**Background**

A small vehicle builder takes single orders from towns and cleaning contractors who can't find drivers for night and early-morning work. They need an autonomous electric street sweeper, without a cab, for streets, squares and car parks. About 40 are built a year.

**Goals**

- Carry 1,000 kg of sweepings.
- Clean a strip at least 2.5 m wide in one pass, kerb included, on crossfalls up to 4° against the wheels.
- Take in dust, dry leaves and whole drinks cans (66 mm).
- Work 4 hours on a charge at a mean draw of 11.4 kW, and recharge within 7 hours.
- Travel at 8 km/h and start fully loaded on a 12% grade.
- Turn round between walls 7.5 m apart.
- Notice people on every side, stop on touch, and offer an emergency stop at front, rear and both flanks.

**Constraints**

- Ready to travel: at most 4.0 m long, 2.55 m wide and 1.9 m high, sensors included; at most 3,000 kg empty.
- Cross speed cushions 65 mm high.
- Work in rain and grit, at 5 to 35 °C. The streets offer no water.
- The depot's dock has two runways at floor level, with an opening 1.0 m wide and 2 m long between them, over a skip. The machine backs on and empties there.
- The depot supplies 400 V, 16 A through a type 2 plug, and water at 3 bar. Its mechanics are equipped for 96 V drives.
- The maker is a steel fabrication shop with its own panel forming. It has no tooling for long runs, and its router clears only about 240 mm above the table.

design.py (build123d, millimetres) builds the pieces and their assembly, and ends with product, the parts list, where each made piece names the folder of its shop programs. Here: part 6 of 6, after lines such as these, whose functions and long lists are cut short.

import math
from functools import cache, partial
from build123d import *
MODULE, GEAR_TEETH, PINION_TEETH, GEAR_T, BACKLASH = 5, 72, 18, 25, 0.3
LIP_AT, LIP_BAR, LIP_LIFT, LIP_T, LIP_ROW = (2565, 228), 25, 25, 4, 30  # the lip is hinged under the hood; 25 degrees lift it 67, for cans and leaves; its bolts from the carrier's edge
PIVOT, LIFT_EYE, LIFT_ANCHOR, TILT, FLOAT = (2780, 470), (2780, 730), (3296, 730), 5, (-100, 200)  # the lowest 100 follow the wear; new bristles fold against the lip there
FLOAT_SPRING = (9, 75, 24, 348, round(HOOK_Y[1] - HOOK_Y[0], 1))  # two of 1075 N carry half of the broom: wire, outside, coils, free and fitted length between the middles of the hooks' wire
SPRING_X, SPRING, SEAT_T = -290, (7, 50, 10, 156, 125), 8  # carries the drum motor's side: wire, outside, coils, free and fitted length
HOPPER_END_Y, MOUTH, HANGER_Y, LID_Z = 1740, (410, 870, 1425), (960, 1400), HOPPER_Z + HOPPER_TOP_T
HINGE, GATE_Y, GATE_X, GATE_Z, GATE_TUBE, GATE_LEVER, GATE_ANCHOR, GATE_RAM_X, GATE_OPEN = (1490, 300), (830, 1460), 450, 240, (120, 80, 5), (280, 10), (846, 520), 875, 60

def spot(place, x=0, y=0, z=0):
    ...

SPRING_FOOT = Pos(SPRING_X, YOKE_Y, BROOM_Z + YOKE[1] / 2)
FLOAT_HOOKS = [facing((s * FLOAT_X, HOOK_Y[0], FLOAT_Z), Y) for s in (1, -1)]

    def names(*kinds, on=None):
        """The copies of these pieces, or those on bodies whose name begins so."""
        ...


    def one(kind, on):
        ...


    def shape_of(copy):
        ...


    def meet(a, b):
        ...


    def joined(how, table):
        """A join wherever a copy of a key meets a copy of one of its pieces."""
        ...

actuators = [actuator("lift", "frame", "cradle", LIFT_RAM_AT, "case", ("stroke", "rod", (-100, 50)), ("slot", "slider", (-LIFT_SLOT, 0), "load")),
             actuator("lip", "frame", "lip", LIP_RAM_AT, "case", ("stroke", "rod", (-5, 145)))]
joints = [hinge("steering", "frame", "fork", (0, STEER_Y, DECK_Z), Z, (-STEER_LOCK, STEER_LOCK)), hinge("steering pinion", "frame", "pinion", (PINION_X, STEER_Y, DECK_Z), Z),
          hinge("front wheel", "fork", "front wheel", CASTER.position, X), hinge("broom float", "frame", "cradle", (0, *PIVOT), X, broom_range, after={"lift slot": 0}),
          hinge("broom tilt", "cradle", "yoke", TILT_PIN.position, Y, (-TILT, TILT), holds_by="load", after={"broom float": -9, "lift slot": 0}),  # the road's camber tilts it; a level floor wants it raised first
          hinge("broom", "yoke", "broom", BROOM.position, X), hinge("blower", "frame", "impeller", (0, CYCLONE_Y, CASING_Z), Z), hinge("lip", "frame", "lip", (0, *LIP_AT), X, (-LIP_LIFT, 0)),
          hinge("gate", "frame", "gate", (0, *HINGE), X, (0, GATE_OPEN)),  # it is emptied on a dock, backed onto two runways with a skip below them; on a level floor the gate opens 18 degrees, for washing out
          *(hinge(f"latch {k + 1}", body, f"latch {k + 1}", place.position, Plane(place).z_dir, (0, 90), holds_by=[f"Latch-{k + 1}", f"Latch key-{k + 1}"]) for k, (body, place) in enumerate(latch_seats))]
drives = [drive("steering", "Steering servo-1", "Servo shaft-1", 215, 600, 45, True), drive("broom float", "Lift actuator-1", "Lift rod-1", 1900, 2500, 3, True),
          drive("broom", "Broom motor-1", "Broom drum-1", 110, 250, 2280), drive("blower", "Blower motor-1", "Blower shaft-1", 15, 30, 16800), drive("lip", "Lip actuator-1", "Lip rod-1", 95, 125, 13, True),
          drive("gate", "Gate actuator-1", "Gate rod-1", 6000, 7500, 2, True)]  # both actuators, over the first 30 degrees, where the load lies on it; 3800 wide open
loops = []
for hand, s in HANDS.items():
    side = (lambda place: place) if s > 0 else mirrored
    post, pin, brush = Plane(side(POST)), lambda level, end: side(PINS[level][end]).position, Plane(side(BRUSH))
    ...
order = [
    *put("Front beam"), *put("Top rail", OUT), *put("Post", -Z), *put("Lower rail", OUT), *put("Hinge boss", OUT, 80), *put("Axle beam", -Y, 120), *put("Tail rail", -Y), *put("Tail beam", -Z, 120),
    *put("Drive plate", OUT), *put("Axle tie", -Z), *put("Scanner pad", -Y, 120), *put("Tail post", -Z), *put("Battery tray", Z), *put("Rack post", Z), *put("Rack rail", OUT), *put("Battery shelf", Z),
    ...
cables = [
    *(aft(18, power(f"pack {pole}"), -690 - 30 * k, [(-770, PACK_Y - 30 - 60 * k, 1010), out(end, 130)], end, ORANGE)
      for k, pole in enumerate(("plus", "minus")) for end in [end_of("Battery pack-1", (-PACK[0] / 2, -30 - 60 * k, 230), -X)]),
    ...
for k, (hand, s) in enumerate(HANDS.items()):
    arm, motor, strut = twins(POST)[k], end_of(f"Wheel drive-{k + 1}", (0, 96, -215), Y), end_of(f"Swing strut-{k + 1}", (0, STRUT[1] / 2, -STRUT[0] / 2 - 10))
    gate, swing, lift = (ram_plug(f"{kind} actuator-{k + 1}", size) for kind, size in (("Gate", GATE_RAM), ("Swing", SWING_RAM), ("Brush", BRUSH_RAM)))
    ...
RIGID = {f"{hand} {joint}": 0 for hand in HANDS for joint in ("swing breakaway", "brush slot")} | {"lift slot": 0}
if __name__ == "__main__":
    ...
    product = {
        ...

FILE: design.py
        "joins": [  # all welds are MIG fillets; on stainless steel, TIG. The impeller is balanced after welding
            *joined("weld", {
                "Top rail": "Front beam, Post, Hopper pad, Swing gusset, End wall, Door peg, Switch tab", "Post": "Lower rail, Axle beam, Gate lug, End wall, Rear keeper", "Hinge boss": "Lower rail", "Sill post": "Lower rail", "Scanner bracket": "Lower rail",
                "Tail rail": "Axle beam, Tail beam, Drive plate, Battery tray, Tail post", "Axle tie": "Drive plate", "Scanner pad": "Tail beam", "Rack post": "Battery tray, Rack rail, Battery shelf",
                "Front beam": "Nose beam, Pivot hanger, Swing gusset, Tank saddle, Tank stop, Lip lug", "Steering deck": "Nose beam, Anchor lug, Anchor post, Guard post, Bumper post", "Bumper post": "Bumper plate, Bumper beam",
                "Spring anchor": "Steering deck, Anchor lug", "Spring post": "Cradle cheek", "Lip bar": "Lip carrier, Lip lever", "Broom hatch": "Hatch flange", "Guard floor": "Guard wall", "Swing sleeve": "Swing gusset",
                "End wall": "Hood, Chamber back, Front keeper", "Hood": "Bay bar", "Electrics bay": "Bay bar", "Panel lug": "Top rail, Rack rail, Battery shelf", "Skirt lug": "Top rail, Steering deck, Battery shelf",
                "Fork crown": "Fork leg, Fork rib", "Fork rib": "Fork leg", "Cradle cheek": "Cradle plate, Tilt stop", "Spring seat": "Tilt stop, Spring peg", "Yoke tube": "Yoke flange, Spring peg", "Broom core": "Drive bar, Core ring", "Broom stub": "Idler flange",
                "Knife front": "Knife back, Knife end, Knife neck, Knife rib", "Knife back": "Knife end, Knife bar, Knife rib",
                "Gate tube": "Gate plate, Gate rib, Gate cheek", "Gate plate": "Gate rib", "Gate cheek": "Gate stub", "Chute": "Hopper side, Hopper rim, Hopper back, Hopper front, Chute cap", "Chute cap": "Hopper side", "Gate lever": "Gate stub, Lever boss",
                "Hopper roof": "Hopper side, Hopper back, Hopper header, Return duct, Outlet tube, Cyclone barrel, Scroll, Manifold front, Manifold back, Roof web, Cable hoop",
                "Hopper side": "Hopper back, Hopper front, Hopper header, Hopper rim, Hopper hanger", "Hopper rim": "Hopper back, Hopper front", "Return duct": "Hopper front",
                "Cyclone barrel": "Inlet wall, Inlet floor, Cyclone cone, Dish stay, Inlet baffle", "Dust leg": "Cyclone cone, Barrel flange", "Inlet screen": "Screen cover",
                "Inlet wall": "Hopper roof, Hopper side, Inlet floor", "Inlet baffle": "Hopper roof, Hopper side, Inlet floor", "Screen rail": "Hopper back, Inlet wall",
                "Cyclone dish": "Dish stay", "Casing top": "Scroll, Manifold front, Manifold back", "Roof rail": "Roof web",
                "Impeller disc": "Impeller hub, Impeller blade", "Impeller shroud": "Impeller blade", "Swing lever": "Swing shaft, Post cheek", "Head face": "Head cheek",
                "Motor bracket": "Brush handle", "Brush disc": "Brush hub", "Brush flange": "Brush hub, Brush disc", "Impeller flange": "Impeller hub, Impeller disc"}),
            *([cheek, "Pivot sleeve-1", "weld"] for cheek in names("Cradle cheek")), ["Yoke tube-1", "Pivot sleeve-2", "weld"], ["Flap bar-1", "Hood-1", "weld"], ["Flap bar-2", "Lip carrier-1", "weld"],
            *([bush, one("Pivot sleeve", body), "press"] for body in ("cradle", "yoke") for bush in names("Pivot bush", on=body)),
            *joined("press", {"Swing bush": "Swing sleeve", "Gate bush": "Gate lever", "Lip bush": "End wall", "Bearing outer": "Front wheel", "Water tank": "Tank cap, Tank outlet, Valve grommet, Switch grommet", "Filter neck": "Manifold front",
                              "Ring dowel": "Steering deck", "Ring diamond pin": "Steering deck", "Gear dowel": "Steering gear", "Gear diamond pin": "Steering gear", "Duct hose": "Knife neck, Return duct"}),
            *([bush, min((cheek for cheek in names("Post cheek", "Head cheek") if meet(cheek, bush)), key=lambda cheek: shape_of(cheek).distance_to(shape_of(bush))), "press"] for bush in names("Link bush")),
            *joined("glue", {"Hopper rim": "Gate seal", "Barrel flange": "Barrel seal", "Tank pad": "Tank strap, Tank stop", "Board cover": "Cover gasket, Lead seal",
                             **dict.fromkeys(("Door socket", "Door tag", "Door pad"), "Right broom door, Left broom door")}),
            *joined("clamp", {"Hose clamp": "Duct hose"}), *([seal, sheet, "clamp"] for seal, sheet in zip(names("Edge seal"), ("Chamber back-1", "Chamber back-1", "Hood-1")))],
        "joints": [*joints, *(joint for pair, _ in actuators for joint in pair)],
        "loops": [*loops, *(loop for _, loop in actuators)],
        "couples": [{"follows": "steering pinion", "drive": "steering", "ratio": -GEAR_TEETH / PINION_TEETH, "between": ["Steering pinion-1", "Steering gear-1"]}],
        "stops": [{"joint": "broom tilt", "at": angle, "between": ["Yoke tube-1", "Tilt stop-1"]} for angle in (-TILT, TILT)],
        "bends": [[seal, shaft] for seal, shaft in zip(names("Slot seal"), ["Broom motor-1"] * 2 + ["Broom stub-1"] * 2)],
        "springs": [{"copy": "Balance spring-1", "from": ["yoke", list(SPRING_FOOT.position)], "to": ["cradle", list(spot(SPRING_FOOT, z=SPRING[4]))]},
                    *({"copy": copy, "from": ["cradle", list(hook.position)], "to": ["frame", list(spot(hook, z=FLOAT_SPRING[4]))]} for copy, hook in zip(names("Float spring"), FLOAT_HOOKS))],
        "drives": drives,
        "tools": [{"on": "Gate plate-1", "at": [0, sum(GATE_Y) / 2, GATE_Z], "payload_kg": 1000}],
        "rolls": {"along": [0, 1, 0], "wheels": [["right wheel", "Tyre-1"], ["left wheel", "Tyre-2"], ["front wheel", "Front wheel-1"]]},
        "cables": cables,
        "order": order,
        "show": [{"light": True, "seconds": 0.4},
                 {"move": {"roll": 1200, "broom": 540, "blower": 720, "right brush": 360, "left brush": 360, "right swing": -60, "left swing": -60, "lip": -LIP_LIFT, **RIGID}, "seconds": 3.4, "steady": True},
                 {"move": {"steering": 50, "broom float": -16, "right brush lift": 18, "left brush lift": 18, "lip": 0, "gate": 14, **RIGID}, "seconds": 2.2}],
        "spec": {"size": [2300, 3520, None], "grams": 2700000, "volts": 96, "watts": 11400, "run_hours": 4,
                 "flows": [{"of": "air", "bar": 0.04, "in": [0, HOPPER_END_Y - 20, 800], "out": [0, 1700, 220], "bore": 80}]}}  # from the hopper's mouth to the air knife, whose slit has the area of an 80 bore and takes 3 kPa
